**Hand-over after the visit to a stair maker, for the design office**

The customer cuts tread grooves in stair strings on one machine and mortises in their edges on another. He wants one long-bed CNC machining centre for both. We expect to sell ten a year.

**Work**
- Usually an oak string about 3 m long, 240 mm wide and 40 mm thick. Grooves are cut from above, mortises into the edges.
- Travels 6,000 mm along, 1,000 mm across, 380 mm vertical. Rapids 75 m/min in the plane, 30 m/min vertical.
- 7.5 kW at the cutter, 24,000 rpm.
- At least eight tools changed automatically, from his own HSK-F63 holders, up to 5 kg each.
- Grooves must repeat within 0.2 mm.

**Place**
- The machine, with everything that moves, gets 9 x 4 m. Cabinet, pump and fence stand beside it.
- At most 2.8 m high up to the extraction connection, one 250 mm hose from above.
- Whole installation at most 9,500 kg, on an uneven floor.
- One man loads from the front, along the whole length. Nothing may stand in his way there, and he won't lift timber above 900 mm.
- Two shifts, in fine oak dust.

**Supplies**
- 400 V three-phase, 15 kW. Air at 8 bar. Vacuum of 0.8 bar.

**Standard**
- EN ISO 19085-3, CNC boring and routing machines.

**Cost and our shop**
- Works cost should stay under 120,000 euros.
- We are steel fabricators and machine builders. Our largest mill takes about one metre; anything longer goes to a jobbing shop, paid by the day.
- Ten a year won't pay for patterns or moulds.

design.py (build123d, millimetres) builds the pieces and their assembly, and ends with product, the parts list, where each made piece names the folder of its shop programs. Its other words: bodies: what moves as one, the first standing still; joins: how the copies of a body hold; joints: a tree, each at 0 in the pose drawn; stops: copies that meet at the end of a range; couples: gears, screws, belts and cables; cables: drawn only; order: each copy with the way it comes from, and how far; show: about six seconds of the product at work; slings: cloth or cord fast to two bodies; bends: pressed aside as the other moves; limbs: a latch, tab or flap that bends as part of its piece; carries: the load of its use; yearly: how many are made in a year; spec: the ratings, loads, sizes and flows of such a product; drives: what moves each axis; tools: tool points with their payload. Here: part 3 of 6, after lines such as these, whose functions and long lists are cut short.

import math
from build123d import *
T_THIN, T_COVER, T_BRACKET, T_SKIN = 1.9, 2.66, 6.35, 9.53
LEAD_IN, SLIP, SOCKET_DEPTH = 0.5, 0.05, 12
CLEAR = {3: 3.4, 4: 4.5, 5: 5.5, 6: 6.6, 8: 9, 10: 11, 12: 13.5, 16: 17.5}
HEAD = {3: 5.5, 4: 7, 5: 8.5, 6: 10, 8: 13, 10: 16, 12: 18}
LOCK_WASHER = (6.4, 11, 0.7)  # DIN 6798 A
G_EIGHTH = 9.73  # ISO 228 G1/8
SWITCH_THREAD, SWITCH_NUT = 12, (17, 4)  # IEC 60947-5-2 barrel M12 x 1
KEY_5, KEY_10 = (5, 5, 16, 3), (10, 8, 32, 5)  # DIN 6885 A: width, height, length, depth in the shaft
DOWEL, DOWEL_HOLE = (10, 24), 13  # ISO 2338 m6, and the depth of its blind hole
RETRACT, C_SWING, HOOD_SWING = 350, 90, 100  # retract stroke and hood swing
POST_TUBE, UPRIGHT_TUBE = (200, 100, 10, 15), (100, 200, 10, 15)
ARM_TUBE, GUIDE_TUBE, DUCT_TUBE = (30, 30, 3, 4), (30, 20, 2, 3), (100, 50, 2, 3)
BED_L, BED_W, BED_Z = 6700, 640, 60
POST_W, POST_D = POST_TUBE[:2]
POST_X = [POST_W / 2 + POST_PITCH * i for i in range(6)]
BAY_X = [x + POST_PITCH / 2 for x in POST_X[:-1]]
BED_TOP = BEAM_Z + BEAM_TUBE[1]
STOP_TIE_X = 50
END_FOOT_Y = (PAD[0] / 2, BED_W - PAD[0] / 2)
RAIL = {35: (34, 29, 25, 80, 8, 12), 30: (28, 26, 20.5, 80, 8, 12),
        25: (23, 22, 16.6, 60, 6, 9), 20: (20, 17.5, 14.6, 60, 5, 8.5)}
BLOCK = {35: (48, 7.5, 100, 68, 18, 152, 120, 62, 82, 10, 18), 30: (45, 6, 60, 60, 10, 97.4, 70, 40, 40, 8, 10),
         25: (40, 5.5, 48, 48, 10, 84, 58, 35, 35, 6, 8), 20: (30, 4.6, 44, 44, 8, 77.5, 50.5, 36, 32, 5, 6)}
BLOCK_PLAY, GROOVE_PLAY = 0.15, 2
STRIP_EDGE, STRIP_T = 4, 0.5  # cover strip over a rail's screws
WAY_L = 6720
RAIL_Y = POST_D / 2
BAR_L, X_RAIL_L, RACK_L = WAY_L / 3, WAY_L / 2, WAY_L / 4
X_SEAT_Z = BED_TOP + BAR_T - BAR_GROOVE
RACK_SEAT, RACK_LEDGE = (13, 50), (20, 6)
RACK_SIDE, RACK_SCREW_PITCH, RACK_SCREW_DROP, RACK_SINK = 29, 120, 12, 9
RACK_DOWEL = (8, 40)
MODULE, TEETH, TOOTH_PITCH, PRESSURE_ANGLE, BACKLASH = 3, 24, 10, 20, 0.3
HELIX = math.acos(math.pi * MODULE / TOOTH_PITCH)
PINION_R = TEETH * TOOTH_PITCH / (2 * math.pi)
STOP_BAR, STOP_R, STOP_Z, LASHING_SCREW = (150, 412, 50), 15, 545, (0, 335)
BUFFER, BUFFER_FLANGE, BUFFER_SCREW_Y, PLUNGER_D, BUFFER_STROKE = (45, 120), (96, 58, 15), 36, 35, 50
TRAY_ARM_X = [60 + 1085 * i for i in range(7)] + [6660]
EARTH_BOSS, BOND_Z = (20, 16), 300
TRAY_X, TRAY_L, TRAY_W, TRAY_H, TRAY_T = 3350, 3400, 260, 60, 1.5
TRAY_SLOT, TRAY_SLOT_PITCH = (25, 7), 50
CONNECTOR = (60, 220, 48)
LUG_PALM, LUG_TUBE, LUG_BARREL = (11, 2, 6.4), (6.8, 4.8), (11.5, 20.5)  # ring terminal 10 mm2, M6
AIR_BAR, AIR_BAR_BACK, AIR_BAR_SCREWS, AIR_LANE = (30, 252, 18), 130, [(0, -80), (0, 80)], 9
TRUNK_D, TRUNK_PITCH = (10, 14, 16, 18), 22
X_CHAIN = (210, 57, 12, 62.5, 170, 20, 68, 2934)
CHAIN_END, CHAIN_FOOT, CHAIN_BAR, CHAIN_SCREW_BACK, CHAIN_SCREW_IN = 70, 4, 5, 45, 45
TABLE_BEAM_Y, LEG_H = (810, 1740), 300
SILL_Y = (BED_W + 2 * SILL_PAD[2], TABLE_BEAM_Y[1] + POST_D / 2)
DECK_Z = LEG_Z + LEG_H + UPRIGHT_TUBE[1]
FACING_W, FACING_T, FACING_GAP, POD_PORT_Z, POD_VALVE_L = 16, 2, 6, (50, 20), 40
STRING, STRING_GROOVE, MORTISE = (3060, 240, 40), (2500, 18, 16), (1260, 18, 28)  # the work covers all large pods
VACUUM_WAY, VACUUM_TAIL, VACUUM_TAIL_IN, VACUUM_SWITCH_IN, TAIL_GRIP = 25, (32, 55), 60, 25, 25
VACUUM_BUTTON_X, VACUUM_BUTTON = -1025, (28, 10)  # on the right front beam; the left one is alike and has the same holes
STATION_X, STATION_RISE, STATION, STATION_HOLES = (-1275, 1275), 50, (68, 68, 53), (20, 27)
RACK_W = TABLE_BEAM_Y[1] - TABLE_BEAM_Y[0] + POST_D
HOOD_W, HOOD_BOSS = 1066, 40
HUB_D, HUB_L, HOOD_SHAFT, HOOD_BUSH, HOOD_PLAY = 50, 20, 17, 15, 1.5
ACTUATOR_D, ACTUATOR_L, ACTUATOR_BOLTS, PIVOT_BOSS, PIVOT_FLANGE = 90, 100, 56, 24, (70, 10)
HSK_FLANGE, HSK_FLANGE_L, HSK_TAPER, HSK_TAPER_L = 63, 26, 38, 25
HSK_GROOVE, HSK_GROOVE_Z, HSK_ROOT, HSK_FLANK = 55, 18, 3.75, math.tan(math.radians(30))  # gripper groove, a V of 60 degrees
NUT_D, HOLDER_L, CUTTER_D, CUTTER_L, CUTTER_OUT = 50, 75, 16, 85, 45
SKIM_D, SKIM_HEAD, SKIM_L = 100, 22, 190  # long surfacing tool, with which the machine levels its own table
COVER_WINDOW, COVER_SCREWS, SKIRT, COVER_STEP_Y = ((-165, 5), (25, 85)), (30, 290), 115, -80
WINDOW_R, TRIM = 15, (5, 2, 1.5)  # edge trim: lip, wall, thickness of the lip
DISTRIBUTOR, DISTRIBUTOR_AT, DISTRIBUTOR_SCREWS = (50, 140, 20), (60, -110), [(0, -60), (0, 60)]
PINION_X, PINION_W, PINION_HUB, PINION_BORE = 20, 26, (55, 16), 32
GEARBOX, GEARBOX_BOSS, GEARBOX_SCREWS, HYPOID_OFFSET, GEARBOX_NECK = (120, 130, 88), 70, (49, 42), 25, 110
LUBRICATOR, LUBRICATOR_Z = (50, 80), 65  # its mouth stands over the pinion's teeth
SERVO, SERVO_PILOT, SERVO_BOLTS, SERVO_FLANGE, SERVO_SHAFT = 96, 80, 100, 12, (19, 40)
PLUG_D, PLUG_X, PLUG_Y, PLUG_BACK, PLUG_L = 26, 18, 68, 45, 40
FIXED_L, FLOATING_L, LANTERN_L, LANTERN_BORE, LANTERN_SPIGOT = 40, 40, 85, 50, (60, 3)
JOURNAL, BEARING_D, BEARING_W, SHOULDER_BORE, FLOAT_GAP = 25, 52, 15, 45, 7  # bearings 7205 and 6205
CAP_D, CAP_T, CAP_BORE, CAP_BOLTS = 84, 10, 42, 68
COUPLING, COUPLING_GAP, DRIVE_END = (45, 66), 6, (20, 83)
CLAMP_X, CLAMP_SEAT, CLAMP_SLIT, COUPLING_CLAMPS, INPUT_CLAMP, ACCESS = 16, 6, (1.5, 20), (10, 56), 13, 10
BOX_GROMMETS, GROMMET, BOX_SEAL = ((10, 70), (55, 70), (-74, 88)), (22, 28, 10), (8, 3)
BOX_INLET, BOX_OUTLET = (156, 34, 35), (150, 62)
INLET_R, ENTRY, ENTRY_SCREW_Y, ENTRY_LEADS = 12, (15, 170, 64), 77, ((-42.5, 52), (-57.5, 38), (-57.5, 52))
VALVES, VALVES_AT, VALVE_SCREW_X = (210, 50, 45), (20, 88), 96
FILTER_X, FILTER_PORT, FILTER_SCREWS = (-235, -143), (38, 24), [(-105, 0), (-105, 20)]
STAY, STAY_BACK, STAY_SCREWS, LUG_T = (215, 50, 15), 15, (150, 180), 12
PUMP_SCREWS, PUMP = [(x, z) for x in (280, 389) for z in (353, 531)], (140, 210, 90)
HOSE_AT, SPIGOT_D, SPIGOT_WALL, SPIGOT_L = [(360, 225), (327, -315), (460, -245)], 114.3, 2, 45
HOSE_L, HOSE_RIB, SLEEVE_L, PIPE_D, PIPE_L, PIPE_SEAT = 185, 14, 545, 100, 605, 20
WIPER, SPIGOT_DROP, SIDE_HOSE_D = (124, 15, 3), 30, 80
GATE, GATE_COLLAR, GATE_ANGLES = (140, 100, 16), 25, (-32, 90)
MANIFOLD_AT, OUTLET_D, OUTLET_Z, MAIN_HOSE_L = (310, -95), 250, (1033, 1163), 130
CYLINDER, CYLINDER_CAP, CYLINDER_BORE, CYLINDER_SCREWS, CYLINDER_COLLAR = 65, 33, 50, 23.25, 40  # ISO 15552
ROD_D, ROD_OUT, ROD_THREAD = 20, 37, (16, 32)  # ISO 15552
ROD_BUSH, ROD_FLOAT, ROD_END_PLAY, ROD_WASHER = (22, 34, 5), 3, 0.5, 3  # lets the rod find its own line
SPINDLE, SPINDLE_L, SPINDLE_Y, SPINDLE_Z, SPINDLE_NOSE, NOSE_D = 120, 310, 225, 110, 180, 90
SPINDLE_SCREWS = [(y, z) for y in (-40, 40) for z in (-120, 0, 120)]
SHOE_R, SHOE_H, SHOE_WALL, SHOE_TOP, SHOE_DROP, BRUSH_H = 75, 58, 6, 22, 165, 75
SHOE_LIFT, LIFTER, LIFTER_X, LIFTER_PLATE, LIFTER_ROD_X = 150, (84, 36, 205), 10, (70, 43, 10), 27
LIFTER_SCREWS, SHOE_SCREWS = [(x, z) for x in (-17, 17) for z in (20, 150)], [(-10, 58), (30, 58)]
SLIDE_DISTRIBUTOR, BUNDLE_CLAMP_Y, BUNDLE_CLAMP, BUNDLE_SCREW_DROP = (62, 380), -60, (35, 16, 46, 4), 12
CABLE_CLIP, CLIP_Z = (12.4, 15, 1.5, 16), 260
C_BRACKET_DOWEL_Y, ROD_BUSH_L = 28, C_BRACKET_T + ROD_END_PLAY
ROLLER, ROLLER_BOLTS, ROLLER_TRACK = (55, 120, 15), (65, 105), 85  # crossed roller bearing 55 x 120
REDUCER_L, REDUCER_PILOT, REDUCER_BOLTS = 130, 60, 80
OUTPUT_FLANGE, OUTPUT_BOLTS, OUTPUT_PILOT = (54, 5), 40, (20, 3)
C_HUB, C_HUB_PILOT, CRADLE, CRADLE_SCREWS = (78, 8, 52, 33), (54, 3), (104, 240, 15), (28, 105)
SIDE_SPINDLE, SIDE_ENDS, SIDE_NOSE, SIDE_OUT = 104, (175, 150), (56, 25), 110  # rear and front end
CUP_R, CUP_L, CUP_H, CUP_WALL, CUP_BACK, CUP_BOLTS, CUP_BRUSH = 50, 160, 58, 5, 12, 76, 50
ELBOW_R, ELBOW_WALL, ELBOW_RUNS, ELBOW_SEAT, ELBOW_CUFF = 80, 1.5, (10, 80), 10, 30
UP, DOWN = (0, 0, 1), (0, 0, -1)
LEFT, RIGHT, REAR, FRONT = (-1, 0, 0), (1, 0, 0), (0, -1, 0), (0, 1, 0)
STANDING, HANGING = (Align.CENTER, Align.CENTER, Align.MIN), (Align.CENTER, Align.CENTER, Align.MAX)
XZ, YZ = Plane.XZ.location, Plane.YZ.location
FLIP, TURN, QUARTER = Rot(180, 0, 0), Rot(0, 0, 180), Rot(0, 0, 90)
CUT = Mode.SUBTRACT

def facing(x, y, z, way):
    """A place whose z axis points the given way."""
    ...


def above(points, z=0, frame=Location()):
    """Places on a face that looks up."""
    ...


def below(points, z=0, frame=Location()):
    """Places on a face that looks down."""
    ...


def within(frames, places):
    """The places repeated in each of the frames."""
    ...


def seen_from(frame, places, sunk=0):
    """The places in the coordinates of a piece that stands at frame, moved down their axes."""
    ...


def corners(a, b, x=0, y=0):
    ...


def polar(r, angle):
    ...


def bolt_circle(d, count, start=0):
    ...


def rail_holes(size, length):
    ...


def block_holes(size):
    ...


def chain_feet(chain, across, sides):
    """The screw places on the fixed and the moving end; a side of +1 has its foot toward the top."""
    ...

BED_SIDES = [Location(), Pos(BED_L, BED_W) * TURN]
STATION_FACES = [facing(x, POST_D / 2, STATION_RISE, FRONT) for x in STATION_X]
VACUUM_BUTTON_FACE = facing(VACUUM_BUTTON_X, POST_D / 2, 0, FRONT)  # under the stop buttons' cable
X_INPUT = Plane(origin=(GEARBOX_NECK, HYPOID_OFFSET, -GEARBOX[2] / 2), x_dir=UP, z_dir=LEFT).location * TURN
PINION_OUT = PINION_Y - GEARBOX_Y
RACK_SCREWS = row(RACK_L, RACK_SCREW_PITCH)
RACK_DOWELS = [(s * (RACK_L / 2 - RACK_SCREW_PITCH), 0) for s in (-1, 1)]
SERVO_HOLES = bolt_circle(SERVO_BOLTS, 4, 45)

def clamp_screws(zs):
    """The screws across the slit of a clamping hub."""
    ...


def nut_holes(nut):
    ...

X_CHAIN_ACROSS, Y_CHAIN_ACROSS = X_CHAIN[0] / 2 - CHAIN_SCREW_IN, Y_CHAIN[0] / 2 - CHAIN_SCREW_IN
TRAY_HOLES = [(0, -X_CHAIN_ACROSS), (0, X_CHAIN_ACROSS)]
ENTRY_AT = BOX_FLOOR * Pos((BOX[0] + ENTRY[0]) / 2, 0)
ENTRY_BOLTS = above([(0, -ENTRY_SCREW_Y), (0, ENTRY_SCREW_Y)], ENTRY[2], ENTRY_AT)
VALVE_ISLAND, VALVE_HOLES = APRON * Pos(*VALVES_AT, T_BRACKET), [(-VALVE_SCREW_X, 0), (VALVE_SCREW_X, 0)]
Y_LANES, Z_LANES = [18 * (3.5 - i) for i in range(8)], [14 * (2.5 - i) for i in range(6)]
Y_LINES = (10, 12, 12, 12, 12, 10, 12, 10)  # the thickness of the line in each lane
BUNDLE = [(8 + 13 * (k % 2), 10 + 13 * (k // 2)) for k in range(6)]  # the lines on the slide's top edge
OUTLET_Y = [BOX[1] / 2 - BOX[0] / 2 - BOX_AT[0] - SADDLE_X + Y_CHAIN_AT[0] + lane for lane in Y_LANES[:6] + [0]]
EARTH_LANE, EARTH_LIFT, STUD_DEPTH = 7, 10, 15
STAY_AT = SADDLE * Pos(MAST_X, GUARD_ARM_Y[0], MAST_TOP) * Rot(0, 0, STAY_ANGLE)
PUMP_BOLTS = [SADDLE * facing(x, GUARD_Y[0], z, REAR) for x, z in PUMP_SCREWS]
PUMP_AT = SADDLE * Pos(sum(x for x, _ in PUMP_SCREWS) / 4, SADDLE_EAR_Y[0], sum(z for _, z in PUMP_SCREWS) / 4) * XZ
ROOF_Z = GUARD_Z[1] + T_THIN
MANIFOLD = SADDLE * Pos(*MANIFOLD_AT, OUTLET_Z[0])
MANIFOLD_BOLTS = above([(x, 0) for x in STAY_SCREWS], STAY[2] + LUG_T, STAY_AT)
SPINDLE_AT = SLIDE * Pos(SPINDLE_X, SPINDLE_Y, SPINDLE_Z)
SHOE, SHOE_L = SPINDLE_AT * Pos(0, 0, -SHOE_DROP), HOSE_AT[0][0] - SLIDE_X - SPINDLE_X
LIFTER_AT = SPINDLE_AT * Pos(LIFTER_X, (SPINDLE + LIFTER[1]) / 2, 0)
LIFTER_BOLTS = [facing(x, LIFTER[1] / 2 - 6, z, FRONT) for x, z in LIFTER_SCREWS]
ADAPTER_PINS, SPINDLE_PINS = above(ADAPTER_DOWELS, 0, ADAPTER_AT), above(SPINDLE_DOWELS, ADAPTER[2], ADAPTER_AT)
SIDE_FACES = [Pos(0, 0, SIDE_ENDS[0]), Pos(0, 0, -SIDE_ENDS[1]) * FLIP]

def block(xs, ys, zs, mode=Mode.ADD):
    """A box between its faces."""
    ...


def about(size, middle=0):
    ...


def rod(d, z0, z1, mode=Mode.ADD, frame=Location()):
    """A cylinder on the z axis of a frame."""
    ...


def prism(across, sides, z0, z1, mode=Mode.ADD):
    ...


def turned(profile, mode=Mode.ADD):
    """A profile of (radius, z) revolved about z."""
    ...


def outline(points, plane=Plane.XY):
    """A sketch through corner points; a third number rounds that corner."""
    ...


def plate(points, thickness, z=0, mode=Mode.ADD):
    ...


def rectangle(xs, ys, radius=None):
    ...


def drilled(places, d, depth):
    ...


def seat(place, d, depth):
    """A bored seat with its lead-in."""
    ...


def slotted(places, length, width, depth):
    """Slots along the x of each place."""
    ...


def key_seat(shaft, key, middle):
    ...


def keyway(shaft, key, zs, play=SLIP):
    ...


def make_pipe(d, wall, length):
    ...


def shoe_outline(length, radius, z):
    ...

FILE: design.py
def make_buffer_plunger():
    r, stroke = PLUNGER_D / 2, BUFFER_STROKE
    with BuildPart() as plunger:
        turned([(0, -stroke - 10), (r + 1.5, -stroke - 10), (r + 1.5, -stroke), (r, -stroke), (r, stroke - 1), (r - 1, stroke), (0, stroke)])
    return plunger.part


def make_ring_buffer(buffer):
    return make_pipe(buffer[0], (buffer[0] - CAP_BORE) / 2, buffer[1])


def rail_section(size, play, x):
    width, height, waist = RAIL[size][:3]
    w, n = width / 2 + play, waist / 2 + play
    side = [(w, -play), (w, 0.45 * height), (n, 0.58 * height), (n, 0.68 * height), (w, 0.8 * height),
            (w, 0.95 * height + play), (w - 0.05 * height, height + play)]
    return outline(side + [(-y, z) for y, z in side[::-1]], Plane.YZ.offset(x))


def make_rail(size, length):
    _, height, _, _, screw, sink = RAIL[size]
    with BuildPart() as rail:
        extrude(rail_section(size, 0, -length / 2), length, dir=RIGHT)
        holes = above(rail_holes(size, length), height)
        drilled(holes, CLEAR[screw], height)
        drilled(holes, HEAD[screw] + 1, sink)
        if size > 20:
            block(about(length), about(RAIL[size][0] - 2 * STRIP_EDGE), (height - STRIP_T, height), CUT)
    return rail.part


def make_rail_strip(size, length):
    """Stuck over the screws, so that no dust packs in their counterbores."""
    with BuildPart() as strip:
        block(about(length), about(RAIL[size][0] - 2 * STRIP_EDGE), (RAIL[size][1] - STRIP_T, RAIL[size][1]))
    return strip.part


def make_rail_block(size):
    height, gap, width, body, flange, length, steel, _, _, thread, deep = BLOCK[size]
    with BuildPart() as carriage:
        block(about(length), about(body - 1), (gap + 0.5, height - 1))  # end caps with their wipers
        block(about(steel), about(body), (gap, height))
        block(about(steel), about(width), (height - flange, height))
        extrude(rail_section(size, BLOCK_PLAY, -length / 2), length, dir=RIGHT, mode=CUT)
        drilled(above(block_holes(size), height), thread, deep)
    return carriage.part


def flank_angle():
    """The pressure angle in the plane of rotation."""
    return math.atan(math.tan(math.radians(PRESSURE_ANGLE)) / math.cos(HELIX))


def make_rack():
    """Teeth down, right over the pinion."""
    tips = RACK_SCREW_DROP - RACK_SIDE
    roots, lean, slant = tips + 2.25 * MODULE, math.tan(flank_angle()), RACK_SIDE * math.tan(HELIX)
    mouth, floor = TOOTH_PITCH / 4 + MODULE * lean, TOOTH_PITCH / 4 - 1.25 * MODULE * lean
    gaps = [slant / 2 - RACK_L / 2 + TOOTH_PITCH * i for i in range(-1, round(RACK_L / TOOTH_PITCH) + 2)]
    teeth = [p for x in gaps for p in ((x - mouth, tips), (x - floor, roots), (x + floor, roots), (x + mouth, tips))]
    with BuildPart() as rack:
        profile = outline(teeth + [(teeth[-1][0], RACK_SCREW_DROP), (teeth[0][0], RACK_SCREW_DROP)])
        extrude(profile, RACK_SIDE / math.cos(HELIX), dir=Vector(-slant, 0, RACK_SIDE).normalized())
        block(about(RACK_L), about(4 * RACK_SIDE), about(4 * RACK_SIDE), Mode.INTERSECT)
        drilled(above(RACK_SCREWS, RACK_SIDE), CLEAR[8], RACK_SIDE)
        drilled(above(RACK_SCREWS, RACK_SIDE), HEAD[8] + 1, RACK_SINK)
        drilled(above(RACK_DOWELS, RACK_SIDE), RACK_DOWEL[0], RACK_SIDE)
    return rack.part


def make_pinion():
    base, tip, root = PINION_R * math.cos(flank_angle()), PINION_R + MODULE, PINION_R - 1.25 * MODULE
    twist = math.degrees(PINION_W * math.tan(HELIX) / PINION_R)

    def half_tooth(r):
        angle = math.acos(base / max(r, base))
        return math.degrees((TOOTH_PITCH / 2 - BACKLASH) / (2 * PINION_R) + math.tan(flank_angle()) - flank_angle() - math.tan(angle) + angle)

    with BuildSketch() as section:
        with BuildLine():
            for i in range(TEETH):
                middle = 360 * i / TEETH - twist / 2
                rise, fall = ([polar(r, middle + side * half_tooth(r)) for r in (root, PINION_R, tip)] for side in (-1, 1))
                ThreePointArc(*rise)
                Line(rise[2], fall[2])
                ThreePointArc(*fall)
                Line(fall[0], polar(root, middle + 360 / TEETH - half_tooth(root)))
        make_face()
    with BuildPart() as pinion:
        with Locations((0, 0, -PINION_W / 2)):
            add(Solid.extrude_linear_with_rotation(section.face(), (0, 0, 0), (0, 0, PINION_W), twist))
        rod(PINION_HUB[0], -PINION_W / 2 - PINION_HUB[1], -PINION_W / 2)
        rod(PINION_BORE - 0.03, -PINION_W / 2 - PINION_HUB[1], PINION_W, CUT)  # shrunk on
        keyway(PINION_BORE, KEY_10, (-PINION_W / 2 - PINION_HUB[1], PINION_W), 0)
    return pinion.part


def clamp_hub(zs):
    """Slits, and a tapped hole across each."""
    for z in zs:
        block((0, 2 * CLAMP_X), about(CLAMP_SLIT[0]), about(CLAMP_SLIT[1], z), CUT)
    drilled(clamp_screws(zs), 5, 2 * CLAMP_X)
    drilled(clamp_screws(zs), CLEAR[5], CLAMP_SEAT)
    drilled(within(clamp_screws(zs), [FLIP]), 9.2, CLAMP_X)


def input_shaft(frame, play, mode):
    """The input of a reducer, on the +z side of the motor's flange."""
    rod(COUPLING[0] + play, 5 - play, 50 + play / 2, mode, frame)
    rod(24 + play, 50, 85 + play / 2, mode, frame)


def motor_seat(frame):
    """Pilot and threads for a servo whose shaft points along +z, and the way to the clamp screw."""
    rod(SERVO_PILOT, 0, 4, CUT, frame)
    rod(LANTERN_BORE, 0, 2 * INPUT_CLAMP, CUT, frame)
    drilled(below(SERVO_HOLES, 0, frame), 6, 15)
    drilled([frame * facing(CLAMP_X, -SERVO / 2, INPUT_CLAMP, REAR)], ACCESS, SERVO / 2)


def gearbox_output(play, mode):
    rod(PINION_BORE + play, 8 - GEARBOX[2] - play / 2, PINION_OUT + PINION_W / 2, mode)
    rod(96 + play, 13 - GEARBOX[2] / 2 - play / 2, -15 + play / 2, mode)  # crown wheel


def make_x_gearbox():
    width, height, depth = GEARBOX
    with BuildPart() as case:
        plate(rectangle(about(width), about(height, HYPOID_OFFSET - 15), 8), depth, -depth)
        rod(GEARBOX_BOSS, 0, PINION_OUT - PINION_W / 2 - PINION_HUB[1] - 2)
        rod(80, 0, GEARBOX_NECK - width / 2, frame=X_INPUT)
        extrude(outline(rectangle(about(SERVO), about(SERVO), 4), Plane(X_INPUT)), 16, dir=LEFT)
        gearbox_output(0.1, CUT)
        input_shaft(X_INPUT, 0.1, CUT)
        motor_seat(X_INPUT)
        drilled(above(corners(*GEARBOX_SCREWS)), 8, 18)
    return case.part


def make_x_gearbox_output():
    with BuildPart() as shaft:
        gearbox_output(0, Mode.ADD)
        key_seat(PINION_BORE, KEY_10, PINION_OUT - PINION_HUB[1] / 2)
    return shaft.part


def make_reducer_input():
    with BuildPart() as shaft:
        input_shaft(Location(), 0, Mode.ADD)
        rod(SERVO_SHAFT[0], 0, SERVO_SHAFT[1] + 2, CUT)
        clamp_hub([INPUT_CLAMP])
    return shaft.part


def reducer_output(play, mode):
    rod(OUTPUT_FLANGE[0] + play, -OUTPUT_FLANGE[1], 20, mode)
    rod(64 + play, 20 - play / 2, 54 + play / 2, mode)  # planet carrier


def make_c_reducer():
    with BuildPart() as case:
        for z in (0, REDUCER_L - 25):
            plate(rectangle(about(SERVO), about(SERVO), 8), 25, z)
        rod(SERVO - 6, 0, REDUCER_L)
        rod(REDUCER_PILOT - SLIP, -3, 0)
        reducer_output(0.1, CUT)
        input_shaft(Pos(0, 0, REDUCER_L) * FLIP, 0.1, CUT)
        motor_seat(Pos(0, 0, REDUCER_L) * FLIP)
        drilled(below(bolt_circle(REDUCER_BOLTS, 4, 45)), 6, 16)
    return case.part


def make_c_reducer_output():
    with BuildPart() as shaft:
        reducer_output(0, Mode.ADD)
        rod(25, 44, 54, CUT)  # room for the sun wheel
        seat(Pos(0, 0, -OUTPUT_FLANGE[1]) * FLIP, OUTPUT_PILOT[0], OUTPUT_PILOT[1] + 1)
        drilled(below(bolt_circle(OUTPUT_BOLTS, 8, 22.5), -OUTPUT_FLANGE[1]), 6, 14)
    return shaft.part


def servo_rotor(length, play, mode):
    rod(SERVO_SHAFT[0] + play, 45 - length - play / 2, SERVO_SHAFT[1], mode)
    rod(64 + play, 100 - length - play / 2, -30 + play / 2, mode)


def servo_plugs(length, way):
    """The mouths of the power and the encoder plug."""
    return [facing(x, PLUG_Y, PLUG_BACK - length + way * PLUG_L, (0, 0, way)) for x in (-PLUG_X, PLUG_X)]


def make_servo(length, way):
    half, notch = SERVO / 2, 28
    quarter = [(half, -notch), (half, notch), (notch + 1, notch + 1), (notch, half)]
    body = [p for k in (1, -1) for p in [(k * x, k * y) for x, y in quarter] + [(-k * notch, k * half), (-k * (notch + 1), k * (notch + 1))]]
    with BuildPart() as motor:
        plate(rectangle(about(SERVO), about(SERVO), 4), SERVO_FLANGE, -SERVO_FLANGE)
        plate(body, length - SERVO_FLANGE, -length)
        rod(SERVO_PILOT - SLIP, 0, 3)
        for z in (70 - length, -35):  # seams of the encoder cap and the front shield
            for side in (-half, half):
                block(about(2, side), about(SERVO), about(1.5, z), CUT)
                block(about(SERVO), about(2, side), about(1.5, z), CUT)
        for plug in servo_plugs(length, way):
            rod(PLUG_D, -PLUG_L - PLUG_D / 2, 0, frame=plug)
            block(about(PLUG_D - 4, plug.position.X), (half, PLUG_Y), about(PLUG_D - 4, PLUG_BACK - length))
        drilled(servo_plugs(length, way), 14, SOCKET_DEPTH)
        servo_rotor(length, 0.1, CUT)
        drilled(above(SERVO_HOLES), CLEAR[6], SERVO_FLANGE)
    return motor.part


def make_servo_rotor(length):
    with BuildPart() as rotor:
        servo_rotor(length, 0, Mode.ADD)
    return rotor.part


def make_ball_screw(nut, span):
    shoulder = span + FLOAT_GAP
    with BuildPart() as screw:
        rod(nut[0], 0, shoulder)
        rod(JOURNAL, -2 * BEARING_W - 22, shoulder + BEARING_W + 5)
        rod(DRIVE_END[0], -DRIVE_END[1], 0)
        groove = shoulder + BEARING_W  # DIN 471
        turned(rectangle((23.9 / 2, JOURNAL), (groove, groove + 1.3)), CUT)
    return screw.part


def make_ball_nut(nut):
    d, _, body, length, flange, thickness, flats, _, screw, _ = nut
    with BuildPart() as ball_nut:
        rod(flange, -thickness, 0)
        block(about(flats), about(flange), (-thickness, 0), Mode.INTERSECT)
        rod(body - SLIP, 0, length - thickness)
        rod(d + 0.1, -thickness, length, CUT)
        drilled(above(nut_holes(nut)), CLEAR[screw], thickness)
    return ball_nut.part


def ball_track(width, play):
    """The outside of an inner ring with its balls, from z = 0 to its width."""
    r = 16.8 + play
    return [(r, 0), (r, width / 2 - 3 - play), (r + 3, width / 2 - 3 - play), (r + 3, width / 2 + 3 + play), (r, width / 2 + 3 + play), (r, width)]


def make_inner_ring(width):
    with BuildPart() as ring:
        turned([(JOURNAL / 2, 0), *ball_track(width, 0), (JOURNAL / 2, width)])
    return ring.part


def make_outer_ring(width):
    r, lip, track = BEARING_D / 2, 22, ball_track(width, 0.04)
    with BuildPart() as ring:
        turned([(r, 0), (lip, 0), (lip, 0.5), (track[0][0], 0.5), *track[1:-1], (track[0][0], width - 0.5), (lip, width - 0.5), (lip, width), (r, width)])
    return ring.part


def make_lock_nut():
    with BuildPart() as nut:
        turned([(JOURNAL / 2, 0), (16.5, 0), (19, -2), (19, -20), (JOURNAL / 2, -20)])
        with PolarLocations(19, 4):
            with Locations((0, 0, -16)):
                Box(4, 5, 8, mode=CUT)
    return nut.part


def make_circlip():
    with BuildPart() as clip:
        turned(rectangle((23.9 / 2, 15), (0, 1.2)))
        block((0, 20), about(3), (0, 1.2), CUT)
    return clip.part


def make_coupling():
    r, length = COUPLING[0] / 2, COUPLING[1]
    folds = [p for z in range(22, 44, 4) for p in ((r, z), (r - 3, z + 2))]
    with BuildPart() as coupling:
        turned([(SERVO_SHAFT[0] / 2, 0), (r, 0), *folds, (r, 46), (r, length), (DRIVE_END[0] / 2, length),
                (DRIVE_END[0] / 2, 35), (SERVO_SHAFT[0] / 2, 35)])
        clamp_hub(COUPLING_CLAMPS)
    return coupling.part


def make_roller_ring(outer):
    bore, outside, width = ROLLER
    r = ROLLER_TRACK / 2 + (0.04 if outer else 0)
    edge = (outside if outer else bore) / 2
    with BuildPart() as ring:
        turned([(edge, 0), (r, 0), (r, width / 2 - 3), (r + 3, width / 2), (r, width / 2 + 3), (r, width), (edge, width)])
        holes = below(bolt_circle(ROLLER_BOLTS[outer], 8, 22.5))
        drilled(holes, CLEAR[5] if outer else 5, width)
        if outer:
            drilled(holes, 9.5, 5.4)
    return ring.part


def cylinder_ports():
    return [facing(0, CYLINDER / 2 + 20, z, FRONT) for z in (CYLINDER_CAP / 2, 106 + RETRACT - CYLINDER_CAP / 2)]


CYLINDER_SWITCHES = [facing(0, CYLINDER / 2 + 6, z, FRONT) for z in (52, 52 + RETRACT)]


def make_cylinder():
    length = 106 + RETRACT
    with BuildPart() as barrel:
        for z in (0, length - CYLINDER_CAP):
            plate(rectangle(about(CYLINDER), about(CYLINDER), 5), CYLINDER_CAP, z)
        plate(rectangle(about(CYLINDER - 3), about(CYLINDER - 3), 10), length)
        rod(CYLINDER_COLLAR - 0.1, -26.8, 0)
        for port in cylinder_ports():  # pilot-operated check valves with flow controls and push-in ends
            rod(16, -20, 0, frame=port)
        for switch in CYLINDER_SWITCHES:
            rod(10, -8, 0, frame=switch)
        drilled(CYLINDER_SWITCHES, 5.2, 5)
        drilled(cylinder_ports(), 8.2, SOCKET_DEPTH)
        rod(CYLINDER_BORE, 40, 65 + RETRACT, CUT)
        rod(ROD_D + 0.1, -30, 40, CUT)
        drilled(below(corners(CYLINDER_SCREWS, CYLINDER_SCREWS)), 8, 16)
    return barrel.part


def make_piston_rod():
    with BuildPart() as piston:
        rod(CYLINDER_BORE - 0.1, 40 + RETRACT, 65 + RETRACT)
        rod(ROD_D, -ROD_OUT, 40 + RETRACT)
        rod(ROD_THREAD[0], -ROD_OUT - ROD_THREAD[1], -ROD_OUT)
    return piston.part


def make_rod_bush():
    body, flange, thickness = ROD_BUSH
    with BuildPart() as bush:
        rod(flange, -thickness, 0)
        block(about(flange - 4), about(flange), (-thickness, 0), Mode.INTERSECT)
        rod(body, 0, ROD_BUSH_L)
        rod(ROD_THREAD[0], -thickness, ROD_BUSH_L, CUT)
    return bush.part


def make_cable_clip():
    """A P-clip, screwed down at z = 0, whose eye lies along y."""
    bore, width, thickness, reach = CABLE_CLIP
    eye = facing(reach, 0, bore / 2 + thickness + 0.5, FRONT)
    with BuildPart() as clip:
        block((-6, reach), about(width), (0, 2 * thickness))
        rod(bore + 2 * thickness, -width / 2, width / 2, frame=eye)
        rod(bore, -width / 2, width / 2, CUT, eye)
        rod(CLEAR[5], 0, 2 * thickness, CUT)
    return clip.part


LIFTER_PORTS = above([(14, 0), (-14, 0)], LIFTER[2])  # air, and the lead of its end switch


def lifter_rods(play, mode, low, piston):
    """The piston rod and the two guide rods; piston is the span of the piston, or of its bore."""
    rod(10 + play, low, piston[0], mode)
    rod(20 + play, *piston, mode)
    for x in (-LIFTER_ROD_X, LIFTER_ROD_X):
        rod(12 + play, low, piston[1] + play, mode, Pos(x, 0))


def make_shoe_cylinder():
    with BuildPart() as body:
        Box(*LIFTER, align=STANDING)
        lifter_rods(0.1, CUT, 0, (25, 35 + SHOE_LIFT))
        drilled(LIFTER_BOLTS, CLEAR[5], LIFTER[1])
        drilled(within(LIFTER_BOLTS, [FLIP]), 9.2, 6)
        drilled(LIFTER_PORTS[:1], 8.2, SOCKET_DEPTH)
        drilled(LIFTER_PORTS[1:], 5.2, SOCKET_DEPTH)
    return body.part


def make_shoe_rod():
    length, width, thickness = LIFTER_PLATE
    edge = LIFTER[1] / 2 - 3
    with BuildPart() as rods:
        block(about(length), (edge - width, edge), (-SHOE_DROP, thickness - SHOE_DROP))
        lifter_rods(0, Mode.ADD, thickness - SHOE_DROP, (25, 35))
        drilled(seen_from(LIFTER_AT, below(SHOE_SCREWS, 0, SHOE)), 6, thickness)
    return rods.part


def main_shaft(play, mode):
    rod(HSK_FLANGE + play, -SPINDLE_NOSE, 50 - SPINDLE_NOSE + play / 2, mode)
    rod(45 + play, 50 - SPINDLE_NOSE, SPINDLE_L - 30 + play / 2, mode)
    rod(68 + play, 40 - play / 2, 220 + play / 2, mode)


def main_ports():
    """Power plug, release port, and the plug of the sensors for a released tool and a turning shaft."""
    return [Pos(x, y, SPINDLE_L + 115) for x, y in ((22, -18), (-8, -30), (14, 20))]


CLAMP_SENSOR, SENSOR_DEPTH = Pos(-24, 4, SPINDLE_L + 90), 35


def make_main_spindle():
    with BuildPart() as case:
        plate(rectangle(about(SPINDLE), about(SPINDLE), 8), SPINDLE_L)
        for x in (-24, -8, 8, 24):  # cooling grooves
            block(about(5, x), about(6, -SPINDLE / 2), (30, SPINDLE_L - 30), CUT)
        rod(NOSE_D, 8 - SPINDLE_NOSE, 0)
        rod(100, SPINDLE_L, SPINDLE_L + 90)  # release piston and fan
        for port, d in zip(main_ports(), (14, 8.2, 5.2)):
            rod(d + 10, -25, 0, frame=port)
            drilled([port], d, SOCKET_DEPTH)
        main_shaft(0.1, CUT)
        drilled([CLAMP_SENSOR], SWITCH_THREAD, SENSOR_DEPTH + 2)
        drilled([facing(-SPINDLE / 2, y, SPINDLE_L / 2 + z, LEFT) for y, z in SPINDLE_SCREWS], 8, 16)
        drilled(seen_from(SPINDLE_AT, within(SPINDLE_PINS, [FLIP])), DOWEL[0], DOWEL_HOLE)
        drilled(seen_from(SPINDLE_AT, within([LIFTER_AT], LIFTER_BOLTS), LIFTER[1] - 6), 5, 12)
    return case.part


def make_main_shaft():
    with BuildPart() as shaft:
        main_shaft(0, Mode.ADD)
        with Locations((0, 0, -SPINDLE_NOSE)):  # HSK-F63 socket, 1 : 10
            Cone(HSK_TAPER / 2, HSK_TAPER / 2 - (HSK_TAPER_L + 2) / 20, HSK_TAPER_L + 2, align=STANDING, mode=CUT)
    return shaft.part


def side_shaft(play, mode):
    reach = SIDE_OUT - CUTTER_OUT - 25
    rod(40 + play, -SIDE_ENDS[1] - reach, SIDE_ENDS[0] + reach, mode)
    rod(60 + play, -90 - play / 2, 90 + play / 2, mode)


SIDE_PLUG = facing(100, 30, 47, FRONT)


def make_side_spindle():
    rear, front = SIDE_ENDS
    with BuildPart() as case:
        plate(rectangle(about(SIDE_SPINDLE), about(SIDE_SPINDLE), 8), rear + front, -front)
        for x, y in [(x, y) for x in (-SIDE_SPINDLE / 2, SIDE_SPINDLE / 2) for y in (-24, -8, 8, 24)]:
            block(about(6, x), about(5, y), (30 - front, rear - 30), CUT)
        for face in SIDE_FACES:
            rod(SIDE_NOSE[0], 0, SIDE_NOSE[1], frame=face)
            drilled(above(bolt_circle(CUP_BOLTS, 4, 45), 0, face), 5, 12)
        block((SIDE_SPINDLE / 2 - 5, SIDE_PLUG.position.X + 13), about(2 * SIDE_PLUG.position.Y), about(40, SIDE_PLUG.position.Z))
        drilled([SIDE_PLUG], 14, SOCKET_DEPTH)
        side_shaft(0.1, CUT)
        drilled([facing(x, SIDE_SPINDLE / 2, z, FRONT) for x, z in corners(*CRADLE_SCREWS)], 8, 16)
    return case.part


def make_side_shaft():
    nose = SIDE_OUT - CUTTER_OUT
    with BuildPart() as shaft:
        side_shaft(0, Mode.ADD)
        for face in SIDE_FACES:
            rod(NUT_D, nose - 25, nose, frame=face)  # ER32 nut
            rod(CUTTER_D, SIDE_OUT - CUTTER_L, nose, CUT, face)
    return shaft.part


def elbow_mouth(run):
    return Pos(0, run + ELBOW_R, ELBOW_R + ELBOW_CUFF)


def make_elbow(run):
    """From a side hood along y, and up to its hose."""
    with BuildPart() as elbow:
        with BuildLine() as path:
            straight = Line((0, 0, 0), (0, run, 0))
            bend = TangentArc(straight @ 1, (0, run + ELBOW_R, ELBOW_R), tangent=FRONT)
            Line(bend @ 1, elbow_mouth(run).position)
        with BuildSketch(Plane.XZ) as section:
            Circle(SIDE_HOSE_D / 2)
            Circle(SIDE_HOSE_D / 2 - ELBOW_WALL, mode=CUT)
        sweep(section.sketch, path.line)
    return elbow.part


def hsk_outline():
    """Taper, flange and gripper groove of an HSK-F63, from the axis round to the flange's underside."""
    taper, flange, root = HSK_TAPER / 2, HSK_FLANGE / 2, HSK_GROOVE / 2
    rim = HSK_ROOT / 2 + (flange - root) * HSK_FLANK
    groove = [(flange, rim), (root, HSK_ROOT / 2), (root, -HSK_ROOT / 2), (flange, -rim)]
    return [(0, 0), (13, 0), (13, HSK_TAPER_L), (taper - HSK_TAPER_L / 20, HSK_TAPER_L), (taper, 0), (flange, 0),
            *[(r, z - HSK_GROOVE_Z) for r, z in groove], (flange, -HSK_FLANGE_L), (20, -HSK_FLANGE_L)]


def make_tool_holder():
    nut, socket = NUT_D / 2, CUTTER_L - CUTTER_OUT - HOLDER_L
    with BuildPart() as holder:
        turned([*hsk_outline(), (20, 23 - HOLDER_L), (nut, 23 - HOLDER_L), (nut, 3 - HOLDER_L), (nut - 3, -HOLDER_L),
                (CUTTER_D / 2, -HOLDER_L), (CUTTER_D / 2, socket), (0, socket)])
    return holder.part


def make_surfacing_tool():
    r, top = SKIM_D / 2, SKIM_HEAD - SKIM_L
    with BuildPart() as tool:
        turned([*hsk_outline(), (20, top), (r, top), (r, -SKIM_L), (r - 15, -SKIM_L), (r - 18, 3 - SKIM_L), (0, 3 - SKIM_L)])
        for turn in (0, 120, 240):  # gullets in front of its three knives
            with Locations(Rot(0, 0, turn) * Pos(r - 5, 9, -SKIM_L) * Rot(0, 0, -15)):
                Box(30, 14, SKIM_HEAD, align=STANDING, mode=CUT)
    return tool.part


def make_cutter():
    """Two straight flutes, each with a ground edge; the tip is at z = 0."""
    r = CUTTER_D / 2
    with BuildPart() as cutter:
        rod(CUTTER_D, 0, CUTTER_L)
        for k in (-1, 1):
            plate([(k * 3, 0), (k * (r + 1), -k * 1.5), (k * (r + 1), k * r), (k * 1, k * r)], CUTTER_OUT - 5, mode=CUT)
    return cutter.part


def make_brush(length, radius, height):
    with BuildPart() as brush:
        extrude(shoe_outline(length, radius + 2, 12), -12 - height)
        extrude(shoe_outline(length, radius, 12), -12 - height, mode=CUT)
    return brush.part


def make_pipe_wiper():
    """Stretched by 2% over the sleeve's end; its lip follows the pipe."""
    (outside, cuff, lip), sleeve, pipe = WIPER, SPIGOT_D / 2 - 1.2, PIPE_D / 2 + 0.1
    with BuildPart() as wiper:
        turned([(sleeve, cuff), (outside / 2, cuff), (outside / 2, -lip), (pipe, -2 * lip), (pipe, -lip), (SPIGOT_D / 2 - SPIGOT_WALL, 0), (sleeve, 0)])
    return wiper.part


GATE_MOUTH = Pos(0, 0, -GATE[2] - GATE_COLLAR) * FLIP
GATE_PORT = facing(GATE[0] - 15, 14, -GATE[2] - 12, FRONT)


def make_suction_gate():
    """A slide gate, open, under a spigot that ends at z = 0; a spring shuts it."""
    length, width, thickness = GATE
    with BuildPart() as gate:
        plate(rectangle((-width / 2, length), about(width), 8), thickness, -thickness)
        rod(SPIGOT_D + 4, -2, GATE_COLLAR)
        rod(SIDE_HOSE_D + 4, GATE_MOUTH.position.Z, 0)
        block((SIDE_HOSE_D / 2 + 10, length), about(28), (-thickness - 24, -thickness))  # its cylinder
        rod(SPIGOT_D, 0, GATE_COLLAR, CUT)
        rod(SIDE_HOSE_D + 0.4, GATE_MOUTH.position.Z, 0, CUT)
        drilled([GATE_PORT], 6.2, SOCKET_DEPTH)
    return gate.part


def make_chain(chain, across, sides):
    """An energy chain: from its fixed pin along x, up through its bend and back."""
    width, height, side, pitch, radius, bar, links, run = chain

    def pin(s):
        turn = min(max(s - run, 0) / radius, math.pi)
        return Vector(min(s, run) + radius * math.sin(turn) - max(s - run - math.pi * radius, 0), radius - radius * math.cos(turn))

    pins = [pin(i * pitch) for i in range(links + 1)]
    frames = [Pos((a + b) / 2) * Rot(0, 0, math.degrees(math.atan2((b - a).Y, (b - a).X))) for a, b in zip(pins, pins[1:])]
    ends = (pins[0], pins[-1])
    rim = [[(a + b) / 2 + Vector((a - b).Y, (b - a).X).normalized() * k * height / 2 for a, b in zip(pins, pins[1:])] for k in (-1, 1)]
    tips = [[end + (-CHAIN_END, k * height / 2) for end, k in zip(ends, ks)] for ks in ((-1, 1), (1, -1))]
    band = [tips[0][0], *rim[0], tips[0][1], tips[1][1], *rim[1][::-1], tips[1][0]]
    with BuildPart() as cheek:
        plate([(p.X, p.Y) for p in band], side, width / 2 - side)
        drilled(above([(p.X, p.Y) for p in pins], width / 2), height / 3.5, 2)
        with Locations(*[frame * Pos(0, 0, width / 2) for frame in frames]):  # where one link meets the next
            Box(1.5, height + 2, 3, mode=CUT)
    with BuildPart() as bars:
        with Locations(*within(frames, [Pos(0, k * (height - CHAIN_BAR - 4) / 2) for k in (-1, 1)])):
            Box(bar, CHAIN_BAR, width - side)
    with BuildPart() as feet:
        with Locations(*[end + (-CHAIN_SCREW_BACK, k * (height - CHAIN_FOOT) / 2) for end, k in zip(ends, sides)]):
            Box(2 * (CHAIN_END - CHAIN_SCREW_BACK), CHAIN_FOOT, width - 2 * side)
        drilled(seen_from(XZ, sum(chain_feet(chain, across, sides), [])), CLEAR[6], CHAIN_FOOT)
    with BuildPart() as links:
        with Locations(XZ):
            add([cheek.part, cheek.part.mirror(Plane.XY), bars.part, feet.part])
    return links.part

def make_cable_tray():
    duct = TRAY_ARM_X[-1] - TRAY_X
    count = int((duct - DUCT_TUBE[0] / 2) // TRAY_SLOT_PITCH)
    with BuildPart() as tray:
        block((0, TRAY_L), about(TRAY_W), (0, TRAY_H))
        block((0, TRAY_L), about(TRAY_W - 2 * TRAY_T), (TRAY_T, TRAY_H), CUT)
        with BuildSketch(Plane.XZ.offset(TRAY_W / 2)):
            with Locations((count * TRAY_SLOT_PITCH / 2, 25)):
                with GridLocations(TRAY_SLOT_PITCH, 18, count, 2):
                    SlotOverall(*TRAY_SLOT)
        extrude(amount=-TRAY_T, mode=CUT)
        block(about(DUCT_TUBE[0] + 10, duct), about(2 * TRAY_T, -TRAY_W / 2), (TRAY_T, 45), CUT)
        drilled(within([Pos(x - TRAY_X, 0, TRAY_T) for x in TRAY_ARM_X[4:]], above(TRAY_HOLES)), CLEAR[6], TRAY_T)
        drilled([Pos(TRAY_ARM_X[-1] - TRAY_X, X_CHAIN_ACROSS, TRAY_T)], EARTH_BOSS[0] + 8, TRAY_T)
        drilled(above(AIR_BAR_SCREWS, TRAY_T, Pos(TRAY_ARM_X[6] - AIR_BAR_BACK - TRAY_X, 0)), CLEAR[6], TRAY_T)
    return tray.part


def make_tray_lid():
    with BuildPart() as lid:
        block((0, TRAY_L), about(TRAY_W + 2 * TRAY_T), (-12, TRAY_T))
        block((0, TRAY_L), about(TRAY_W), (-12, 0), CUT)
    return lid.part


X_LANES = [14 * (i - 6) for i in range(13)]
CHAIN_SOCKETS = {i: facing(-CONNECTOR[0] / 2, y, T_THIN + X_CHAIN[1] / 2 - TRAY_T, LEFT) for i, y in enumerate(X_LANES) if i != AIR_LANE}
TRUNK_SOCKETS, TABLE_SOCKETS, VACUUM_SOCKETS = ([facing(CONNECTOR[0] / 2, y, z, RIGHT) for y in ys]
                                                for ys, z in (((-16, 8, 32), 20), ((70, 98, 84), 20), ((98, 84, 70, 56), 38)))
EARTH_SOCKETS = [facing(CONNECTOR[0] / 2, X_CHAIN_ACROSS, 8, RIGHT), Pos(0, EARTH_LANE, EARTH_LIFT) * CHAIN_SOCKETS[6]]
AIR_IN, AIR_TO_HOOD = (facing(AIR_BAR[0] / 2, side * (AIR_BAR[1] / 2 - 7), AIR_BAR[2] / 2, RIGHT) for side in (-1, 1))
AIR_TO_CHAIN = facing(-AIR_BAR[0] / 2, X_LANES[AIR_LANE], AIR_BAR[2] / 2, LEFT)


def make_bed_connector():
    with BuildPart() as connector:
        plate(rectangle(about(CONNECTOR[0]), about(CONNECTOR[1]), 6), CONNECTOR[2])
        drilled(list(CHAIN_SOCKETS.values()), 12.6, SOCKET_DEPTH)
        drilled(TRUNK_SOCKETS, 19, SOCKET_DEPTH)
        drilled(TABLE_SOCKETS + VACUUM_SOCKETS + EARTH_SOCKETS, 8.5, SOCKET_DEPTH)
        drilled(above(TRAY_HOLES, CONNECTOR[2]), CLEAR[6], CONNECTOR[2])
    return connector.part


def make_earth_washer():
    bore, outside, thickness = LOCK_WASHER
    with BuildPart() as washer:
        rod(outside, 0, thickness)
        rod(bore, 0, thickness, CUT)
        with PolarLocations(outside / 2, 12):
            Box(2, 0.6, thickness, align=STANDING, mode=CUT)
    return washer.part


def make_earth_terminal():
    (width, thickness, hole), (tube, bore), (start, end) = LUG_PALM, LUG_TUBE, LUG_BARREL
    with BuildPart() as terminal:
        rod(width, 0, thickness)
        block((0, start), about(width), (0, thickness))
        rod(tube, start - 2, end, frame=facing(0, 0, tube / 2 + 0.1, RIGHT))
        rod(bore, start, end, CUT, facing(0, 0, tube / 2 + 0.1, RIGHT))
        rod(hole, 0, thickness, CUT)
    return terminal.part


def make_air_distributor():
    with BuildPart() as bar:
        Box(*AIR_BAR, align=STANDING)
        drilled([AIR_IN, AIR_TO_CHAIN], 10.2, SOCKET_DEPTH)
        drilled([AIR_TO_HOOD], 8.2, SOCKET_DEPTH)
        drilled(below(AIR_BAR_SCREWS), 6, 12)
    return bar.part


def make_push_fitting():
    with BuildPart() as fitting:
        turned([(3, -6), (G_EIGHTH / 2, -6), (G_EIGHTH / 2, 0), (6.9, 0), (6.9, 18.5), (5.5, 18.5), (5.5, 21), (4.1, 21), (4.1, 2.5), (3, 2.5)])
        prism(14, 6, 0, 5)
        rod(6, -6, 5, CUT)
        rod(8.2, 2.5, 6, CUT)
    return fitting.part


def make_pod_valve():
    """Shuts by itself when air streams through it from an uncovered pod."""
    with BuildPart() as valve:
        turned([(3, -6), (G_EIGHTH / 2, -6), (G_EIGHTH / 2, 0), (6.9, 0), (6.9, POD_VALVE_L - 2.5), (5.5, POD_VALVE_L - 2.5),
                (5.5, POD_VALVE_L), (3, POD_VALVE_L)])
        prism(14, 6, 0, 20)
        rod(6, -6, POD_VALVE_L, CUT)
        rod(8.2, POD_VALVE_L - 18.5, POD_VALVE_L, CUT)
    return valve.part


SWITCH_PLUG, VACUUM_VALVE_PLUG = facing(15, 0, 32, RIGHT), facing(0, 22, 115, FRONT)


def make_vacuum_switch():
    with BuildPart() as switch:
        turned([(2, -6), (G_EIGHTH / 2, -6), (G_EIGHTH / 2, 0), (2, 0)])
        prism(14, 6, 0, 16)
        plate(rectangle(about(30), about(30), 3), 30, 16)
        drilled([SWITCH_PLUG], 5.2, SOCKET_DEPTH)
    return switch.part


def make_vacuum_valve():
    """Hangs on the tail of the upper rail by its push-in socket; the pump's hose goes on its own tail."""
    d = VACUUM_TAIL[0]
    with BuildPart() as valve:
        rod(d + 7, -TAIL_GRIP, 50)
        block(about(70), about(44), (50, 130))
        rod(d, 130, 170)
        rod(44, 35, 100, frame=facing(0, 0, 85, RIGHT))  # coil
        rod(d - 0.1, -TAIL_GRIP, 0, CUT)
        rod(20, 0, 170, CUT)
        drilled([VACUUM_VALVE_PLUG], 5.2, 8)
    return valve.part


def make_vacuum_button():
    """Flat, so that nobody takes it for a stop button."""
    d, height = VACUUM_BUTTON
    with BuildPart() as button:
        turned([(0, 0), (d / 2, 0), (d / 2, height - 1), (d / 2 - 1, height), (0, height)])
    return button.part


def make_lubricator():
    (d, length), stud = LUBRICATOR, G_EIGHTH / 2
    with BuildPart() as cartridge:
        turned([(2, -5), (stud, -5), (stud, 0), (8, 0), (8, 12), (d / 2, 25), (d / 2, length - 3), (d / 2 - 3, length), (0, length), (0, 12), (2, 12)])
    return cartridge.part


def make_duct_grommet():
    width, height, wall, radius = DUCT_TUBE
    with BuildPart() as grommet:
        plate(rectangle(about(height), about(width), radius), 3)
        plate(rectangle(about(height - 2 * wall + 0.2), about(width - 2 * wall + 0.2), radius - wall), 15, -15)
        for k, d in enumerate(TRUNK_D):
            drilled([Pos(0, TRUNK_PITCH * (k - 1.5), 3)], d + 1, 18)
    return grommet.part


def edge_trim(length, width, radius):
    """Two lips that hold the edge of a window between them."""
    lip, _, thickness = TRIM
    for out, z, height in ((lip, -thickness, thickness), (0, 0, T_COVER), (lip, T_COVER, thickness)):
        plate(rectangle(about(length + 2 * out), about(width + 2 * out), radius + out), height, z)


def make_window_trim():
    (length, width), (_, wall, thickness) = (high - low for low, high in COVER_WINDOW), TRIM
    with BuildPart() as trim:
        edge_trim(length, width, WINDOW_R)
        plate(rectangle(about(length - 2 * wall), about(width - 2 * wall), WINDOW_R - wall), T_COVER + 2 * thickness, -thickness, CUT)
    return trim.part


def make_inlet_trim():
    """A membrane that closes the junction box's inlet round each line."""
    top = T_COVER + TRIM[2]
    with BuildPart() as trim:
        edge_trim(*BOX_INLET[:2], INLET_R)
        for lane, d in zip(Y_LANES, Y_LINES):
            drilled([Pos(lane, 0, top)], d + 0.2, top + TRIM[2])
        drilled([Pos(0, EARTH_LIFT, top)], 6.2, top + TRIM[2])
    return trim.part


def make_cable_entry():
    """Closes the junction box's outlet and grips the cables in rubber inserts."""
    with BuildPart() as frame:
        Box(*ENTRY, align=STANDING)
        lines = [(y, BOX_INLET[2]) for y in OUTLET_Y[:6]] + [(OUTLET_Y[6], BOX_INLET[2] + EARTH_LIFT + 2), *ENTRY_LEADS]
        for (y, z), d in zip(lines, Y_LINES[:6] + (6, 5, 5, 8)):
            drilled([facing(ENTRY[0] / 2, y, z, RIGHT)], d + 0.4, ENTRY[0])
        drilled(seen_from(ENTRY_AT, ENTRY_BOLTS), CLEAR[6], ENTRY[2])
    return frame.part


def make_bundle_clamp():
    width, length, height, tab = BUNDLE_CLAMP
    with BuildPart() as clamp:
        block((-tab, width - tab), about(length), (0, height))
        block((-tab, 0), about(length), (-2 * BUNDLE_SCREW_DROP, 0))
        drilled([facing(x, length / 2, z, FRONT) for x, z in BUNDLE], 12.4, length)
        drilled([facing(-tab, 0, -BUNDLE_SCREW_DROP, LEFT)], CLEAR[5], tab)
    return clamp.part


STATION_PORTS = [facing(x, y, 22, (x, y, 0)) for x, y in bolt_circle(STATION[0], 4)]


def make_station_box():
    with BuildPart() as box:
        plate(rectangle(about(STATION[0]), about(STATION[1]), 6), STATION[2])
        drilled(above(corners(*STATION_HOLES), STATION[2]), CLEAR[4], STATION[2])
        drilled(above(corners(*STATION_HOLES), STATION[2]), 8, STATION[2] - 8)
        drilled(STATION_PORTS, 8.5, SOCKET_DEPTH)
    return box.part


def make_station_button():
    with BuildPart() as button:
        turned([(0, 0), (14, 0), (14, 24), (20, 26), (20, 34), (13, 39), (0, 39)])
    return button.part


def make_switch():
    """An inductive switch; its face is at z = 0."""
    with BuildPart() as switch:
        rod(SWITCH_THREAD, 0, 50)
        rod(10, 50, 60)
        rod(5.2, 60 - SOCKET_DEPTH, 60, CUT)
    return switch.part


DISTRIBUTOR_PORTS = above([(x, y) for x in (-12, 12) for y in (-39, -13, 13, 39)], DISTRIBUTOR[2] + 12)


def make_distributor():
    with BuildPart() as box:
        plate(rectangle(about(DISTRIBUTOR[0]), about(DISTRIBUTOR[1]), 5), DISTRIBUTOR[2])
        drilled(above(DISTRIBUTOR_SCREWS, DISTRIBUTOR[2]), CLEAR[5], DISTRIBUTOR[2])
        for port in DISTRIBUTOR_PORTS:
            rod(15, -12, 0, frame=port)
        drilled(DISTRIBUTOR_PORTS, 8.5, SOCKET_DEPTH)
    return box.part


VALVE_X = [21 * (i - 3.5) for i in range(8)]
VALVE_PORTS = [facing(x, VALVES[1] / 2, 2 * VALVES[2] / 3, FRONT) for x in VALVE_X]
VALVE_INLET, VALVE_PLUG = facing(-VALVES[0] / 2, -14, VALVES[2] / 6, LEFT), facing(13 - VALVES[0] / 2, VALVES[1] / 2, VALVES[2] / 6, FRONT)
FILTER_PORTS = [facing(x, *FILTER_PORT, way) for x, way in zip(FILTER_X, (LEFT, RIGHT))]


def make_valve_island():
    length, width, height = VALVES
    with BuildPart() as island:
        Box(length, width, height / 3, align=STANDING)
        with Locations(*[(x, 0, height / 3) for x in VALVE_X]):
            Box(17, width, 2 * height / 3, align=STANDING)
        for x in VALVE_X:  # silencers
            rod(12, 0, 14, frame=facing(x, -width / 2, 2 * height / 3, REAR))
        drilled(VALVE_PORTS, 8.2, SOCKET_DEPTH)
        drilled([VALVE_INLET], 10.2, SOCKET_DEPTH)
        drilled([VALVE_PLUG], 8.2, SOCKET_DEPTH)
        drilled(above(VALVE_HOLES, height / 3), CLEAR[6], height / 3)
    return island.part


def make_filter_regulator():
    (left, right), (y, z) = FILTER_X, FILTER_PORT
    with BuildPart() as unit:
        block((right - 5, FILTER_SCREWS[0][0] + 11), (-10, y + 20), (0, 3))
        block(FILTER_X, about(40, y), about(44, z))
        for x, knob in ((left + 22, 88), (right - 25, 66)):
            axis = facing(x, 0, z + 2, FRONT)
            rod(38, -35, y - 20, frame=axis)  # bowl
            rod(12, -47, -35, frame=axis)  # drain
            rod(30, y + 20, knob, frame=axis)
        rod(36, z + 22, z + 34, frame=Pos(left + 22, y))  # gauge
        drilled(FILTER_PORTS, 10.2, SOCKET_DEPTH)
        drilled(above(FILTER_SCREWS, 3), CLEAR[6], 3)
    return unit.part


def make_grommet():
    groove, flange, bore = (d / 2 for d in GROMMET)
    with BuildPart() as grommet:
        turned([(bore, 3), (flange, 3), (flange, 0), (groove, 0), (groove, -T_COVER), (flange, -T_COVER), (flange, -T_COVER - 2), (bore, -T_COVER - 2)])
    return grommet.part


PUMP_PORTS = [facing(x, PUMP[1] / 2 - 10, -PUMP[2] / 2, FRONT) for x in (-25, 5, 25)]


def make_lube_pump():
    width, height, depth = PUMP
    with BuildPart() as pump:
        plate(rectangle(about(width), about(height), 6), 15, -15)
        block(about(width - 40), (0, height / 2 - 10), (-depth, -15))
        rod(depth - 10, 0, height / 2 - 10, frame=facing(0, 0, -depth / 2 - 5, REAR))  # grease tank
        drilled(PUMP_PORTS[:1], 5.2, SOCKET_DEPTH)
        drilled(PUMP_PORTS[1:], 4.2, SOCKET_DEPTH)
        drilled(seen_from(PUMP_AT, PUMP_BOLTS, T_THIN), 6, 13)
    return pump.part


def make_hose(bore, length):
    """Spiral-ribbed suction hose with plain cuffs, 0.3 tight on its spigots."""
    r, cuff = bore / 2, 24
    ribs = [p for i in range(int((length - 2 * cuff) // HOSE_RIB)) for z in [cuff + HOSE_RIB * i]
            for p in ((r + 2, z), (r + 5.5, z + HOSE_RIB / 2))]
    with BuildPart() as hose:
        turned([(r - 0.15, 0), (r + 2, 0), *ribs, (r + 2, ribs[-1][1] + HOSE_RIB / 2), (r + 2, length), (r - 0.15, length)])
    return hose.part


def make_hose_clip(bore):
    r = bore / 2 + 2
    with BuildPart() as clip:
        rod(2 * r + 1.6, 0, 12)
        block((r - 2, r + 9), about(20), (0, 12))
        rod(2 * r, 0, 12, CUT)
    return clip.part


def manifold_body(wall, mode):
    """The outlet with its three branches, or the air inside them."""
    top, knee = OUTLET_Z[1] - OUTLET_Z[0], ROOF_Z + HOSE_L + 30 - OUTLET_Z[0]
    r, branch = OUTLET_D / 2 - wall, SPIGOT_D - 2 * wall
    turned([(0, wall - 80), (55 - wall, wall - 80), (r, 0), (r, top), (0, top)], mode)
    for x, y in HOSE_AT:
        out = Vector(x - MANIFOLD_AT[0], y - MANIFOLD_AT[1])
        inward, bend = -out.normalized(), 130
        lean = math.radians(45 if out.length < 2 * bend else 65)
        reach = bend * (1 - math.cos(lean))
        with BuildLine() as path:
            foot = Line(out + (0, 0, knee - 55), out + (0, 0, knee - 30))
            rise = TangentArc(foot @ 1, foot @ 1 + inward * reach + (0, 0, bend * math.sin(lean)), tangent=UP)
            Line(rise @ 1, rise @ 1 + (rise % 1) * (out.length - reach - 72) / math.sin(lean))
        with BuildSketch(Plane(origin=foot @ 0, z_dir=UP)) as section:
            Circle(branch / 2)
        sweep(section.sketch, path.line, mode=mode)


def make_manifold():
    with BuildPart() as manifold:
        manifold_body(0, Mode.ADD)
        with Locations(MANIFOLD.inverse() * STAY_AT):  # the lug that carries it
            block((STAY_SCREWS[0] - 15, STAY[0] + 75), about(STAY[1] - 10), (STAY[2], STAY[2] + LUG_T))
        manifold_body(1.5, CUT)
        drilled(seen_from(MANIFOLD, MANIFOLD_BOLTS), CLEAR[8], LUG_T)
    return manifold.part


ACTUATOR_PORTS = [facing(0, ACTUATOR_D / 2, z, FRONT) for z in (-35, -65)]
ACTUATOR_SWITCHES = Pos(0, 0, -ACTUATOR_L) * FLIP
HOOD_PORTS = [facing(0, -15, z, REAR) for z in (-22, -40, -58)]
HOOD_PLUG = facing(-22, 95, -55, LEFT)


def actuator_shaft(play, mode):
    rod(HOOD_SHAFT - 0.02 + play, 15 - ACTUATOR_L - play / 2, (HOOD_W - RACK_W) / 2 + HUB_L, mode)
    rod(40 + play, 25 - ACTUATOR_L - play / 2, -15 + play / 2, mode)  # vane


def make_hood_actuator():
    with BuildPart() as case:
        rod(ACTUATOR_D, -ACTUATOR_L, 0)
        rod(PIVOT_BOSS - SLIP, 0, (HOOD_W - RACK_W) / 2 - HOOD_PLAY)
        actuator_shaft(0.1, CUT)
        drilled(above(bolt_circle(ACTUATOR_BOLTS, 4, 45)), CLEAR[6], ACTUATOR_L)
        drilled(ACTUATOR_PORTS + [ACTUATOR_SWITCHES], 8.2, SOCKET_DEPTH)
    return case.part


def make_hood_shaft():
    with BuildPart() as shaft:
        actuator_shaft(0, Mode.ADD)
        key_seat(HOOD_SHAFT, KEY_5, (HOOD_W - RACK_W + HUB_L) / 2)
    return shaft.part


def make_hood_valve():
    with BuildPart() as valve:
        block((-42, 42), (-15, 15), (-8, 0))
        block((-14, 14), (-15, 60), (-75, -8))
        rod(44, 60, 125, frame=facing(0, 0, -55, FRONT))  # coil
        drilled(HOOD_PORTS + [HOOD_PLUG], 8.2, SOCKET_DEPTH)
        drilled(above([(-25, 0), (25, 0)]), CLEAR[6], 8)
    return valve.part


def make_stair_string():
    """The work, with the groove and the mortise that the two spindles cut."""
    (length, width, thickness), (x, d, depth) = STRING, MORTISE
    with BuildPart() as string:
        Box(length, width, thickness, align=STANDING)
        slotted([Pos(x + d - STRING_GROOVE[0] / 2, 0, thickness)], *STRING_GROOVE)
        drilled([facing(x, width / 2, thickness / 2, FRONT)], d, depth)
    return string.part

# ======== Where each copy stands, link by link ========

SIDE_Y = (RAIL_Y, BED_W - RAIL_Y)
PLAIN_BAYS, LIFT_BAYS = BAY_X[::2], BAY_X[1::2]
WAY_X = (BED_L - WAY_L) / 2
X_RAILS = [Pos(WAY_X + X_RAIL_L * (i + 0.5), y, X_SEAT_Z) for y in SIDE_Y for i in range(2)]
RACK_SEATS = [Pos(WAY_X + RACK_L * (i + 0.5), 0, BED_TOP - RACK_LEDGE[1] - RACK_SCREW_DROP) * XZ for i in range(4)]
RACKS = within(RACK_SEATS, [Pos(0, 0, RACK_SEAT[0])])
STOPS = within(BED_SIDES, [Pos(STOP_TIE_X + UPRIGHT_TUBE[0] / 2, BED_W / 2, STOP_Z) * YZ])
FEET = [Pos(x, y) * QUARTER if x in POST_X[::5] else Pos(x, side) for side, y in zip(SIDE_Y, END_FOOT_Y) for x in POST_X]
FEET += [Pos(x, TABLE_BEAM_Y[1]) for x in POST_X]
SILL_FLANGES = [Pos(x, SILL_Y[0], BED_Z + POST_D / 2) * XZ for x in POST_X]
TABLE_BEAM_Z = DECK_Z - UPRIGHT_TUBE[1] / 2
FRONT_BEAMS = [Pos(x * BED_L / 4, TABLE_BEAM_Y[1], TABLE_BEAM_Z) for x in (1, 3)]
STATIONS = within(FRONT_BEAMS, STATION_FACES)
VACUUM_BUTTON_AT = FRONT_BEAMS[1] * VACUUM_BUTTON_FACE
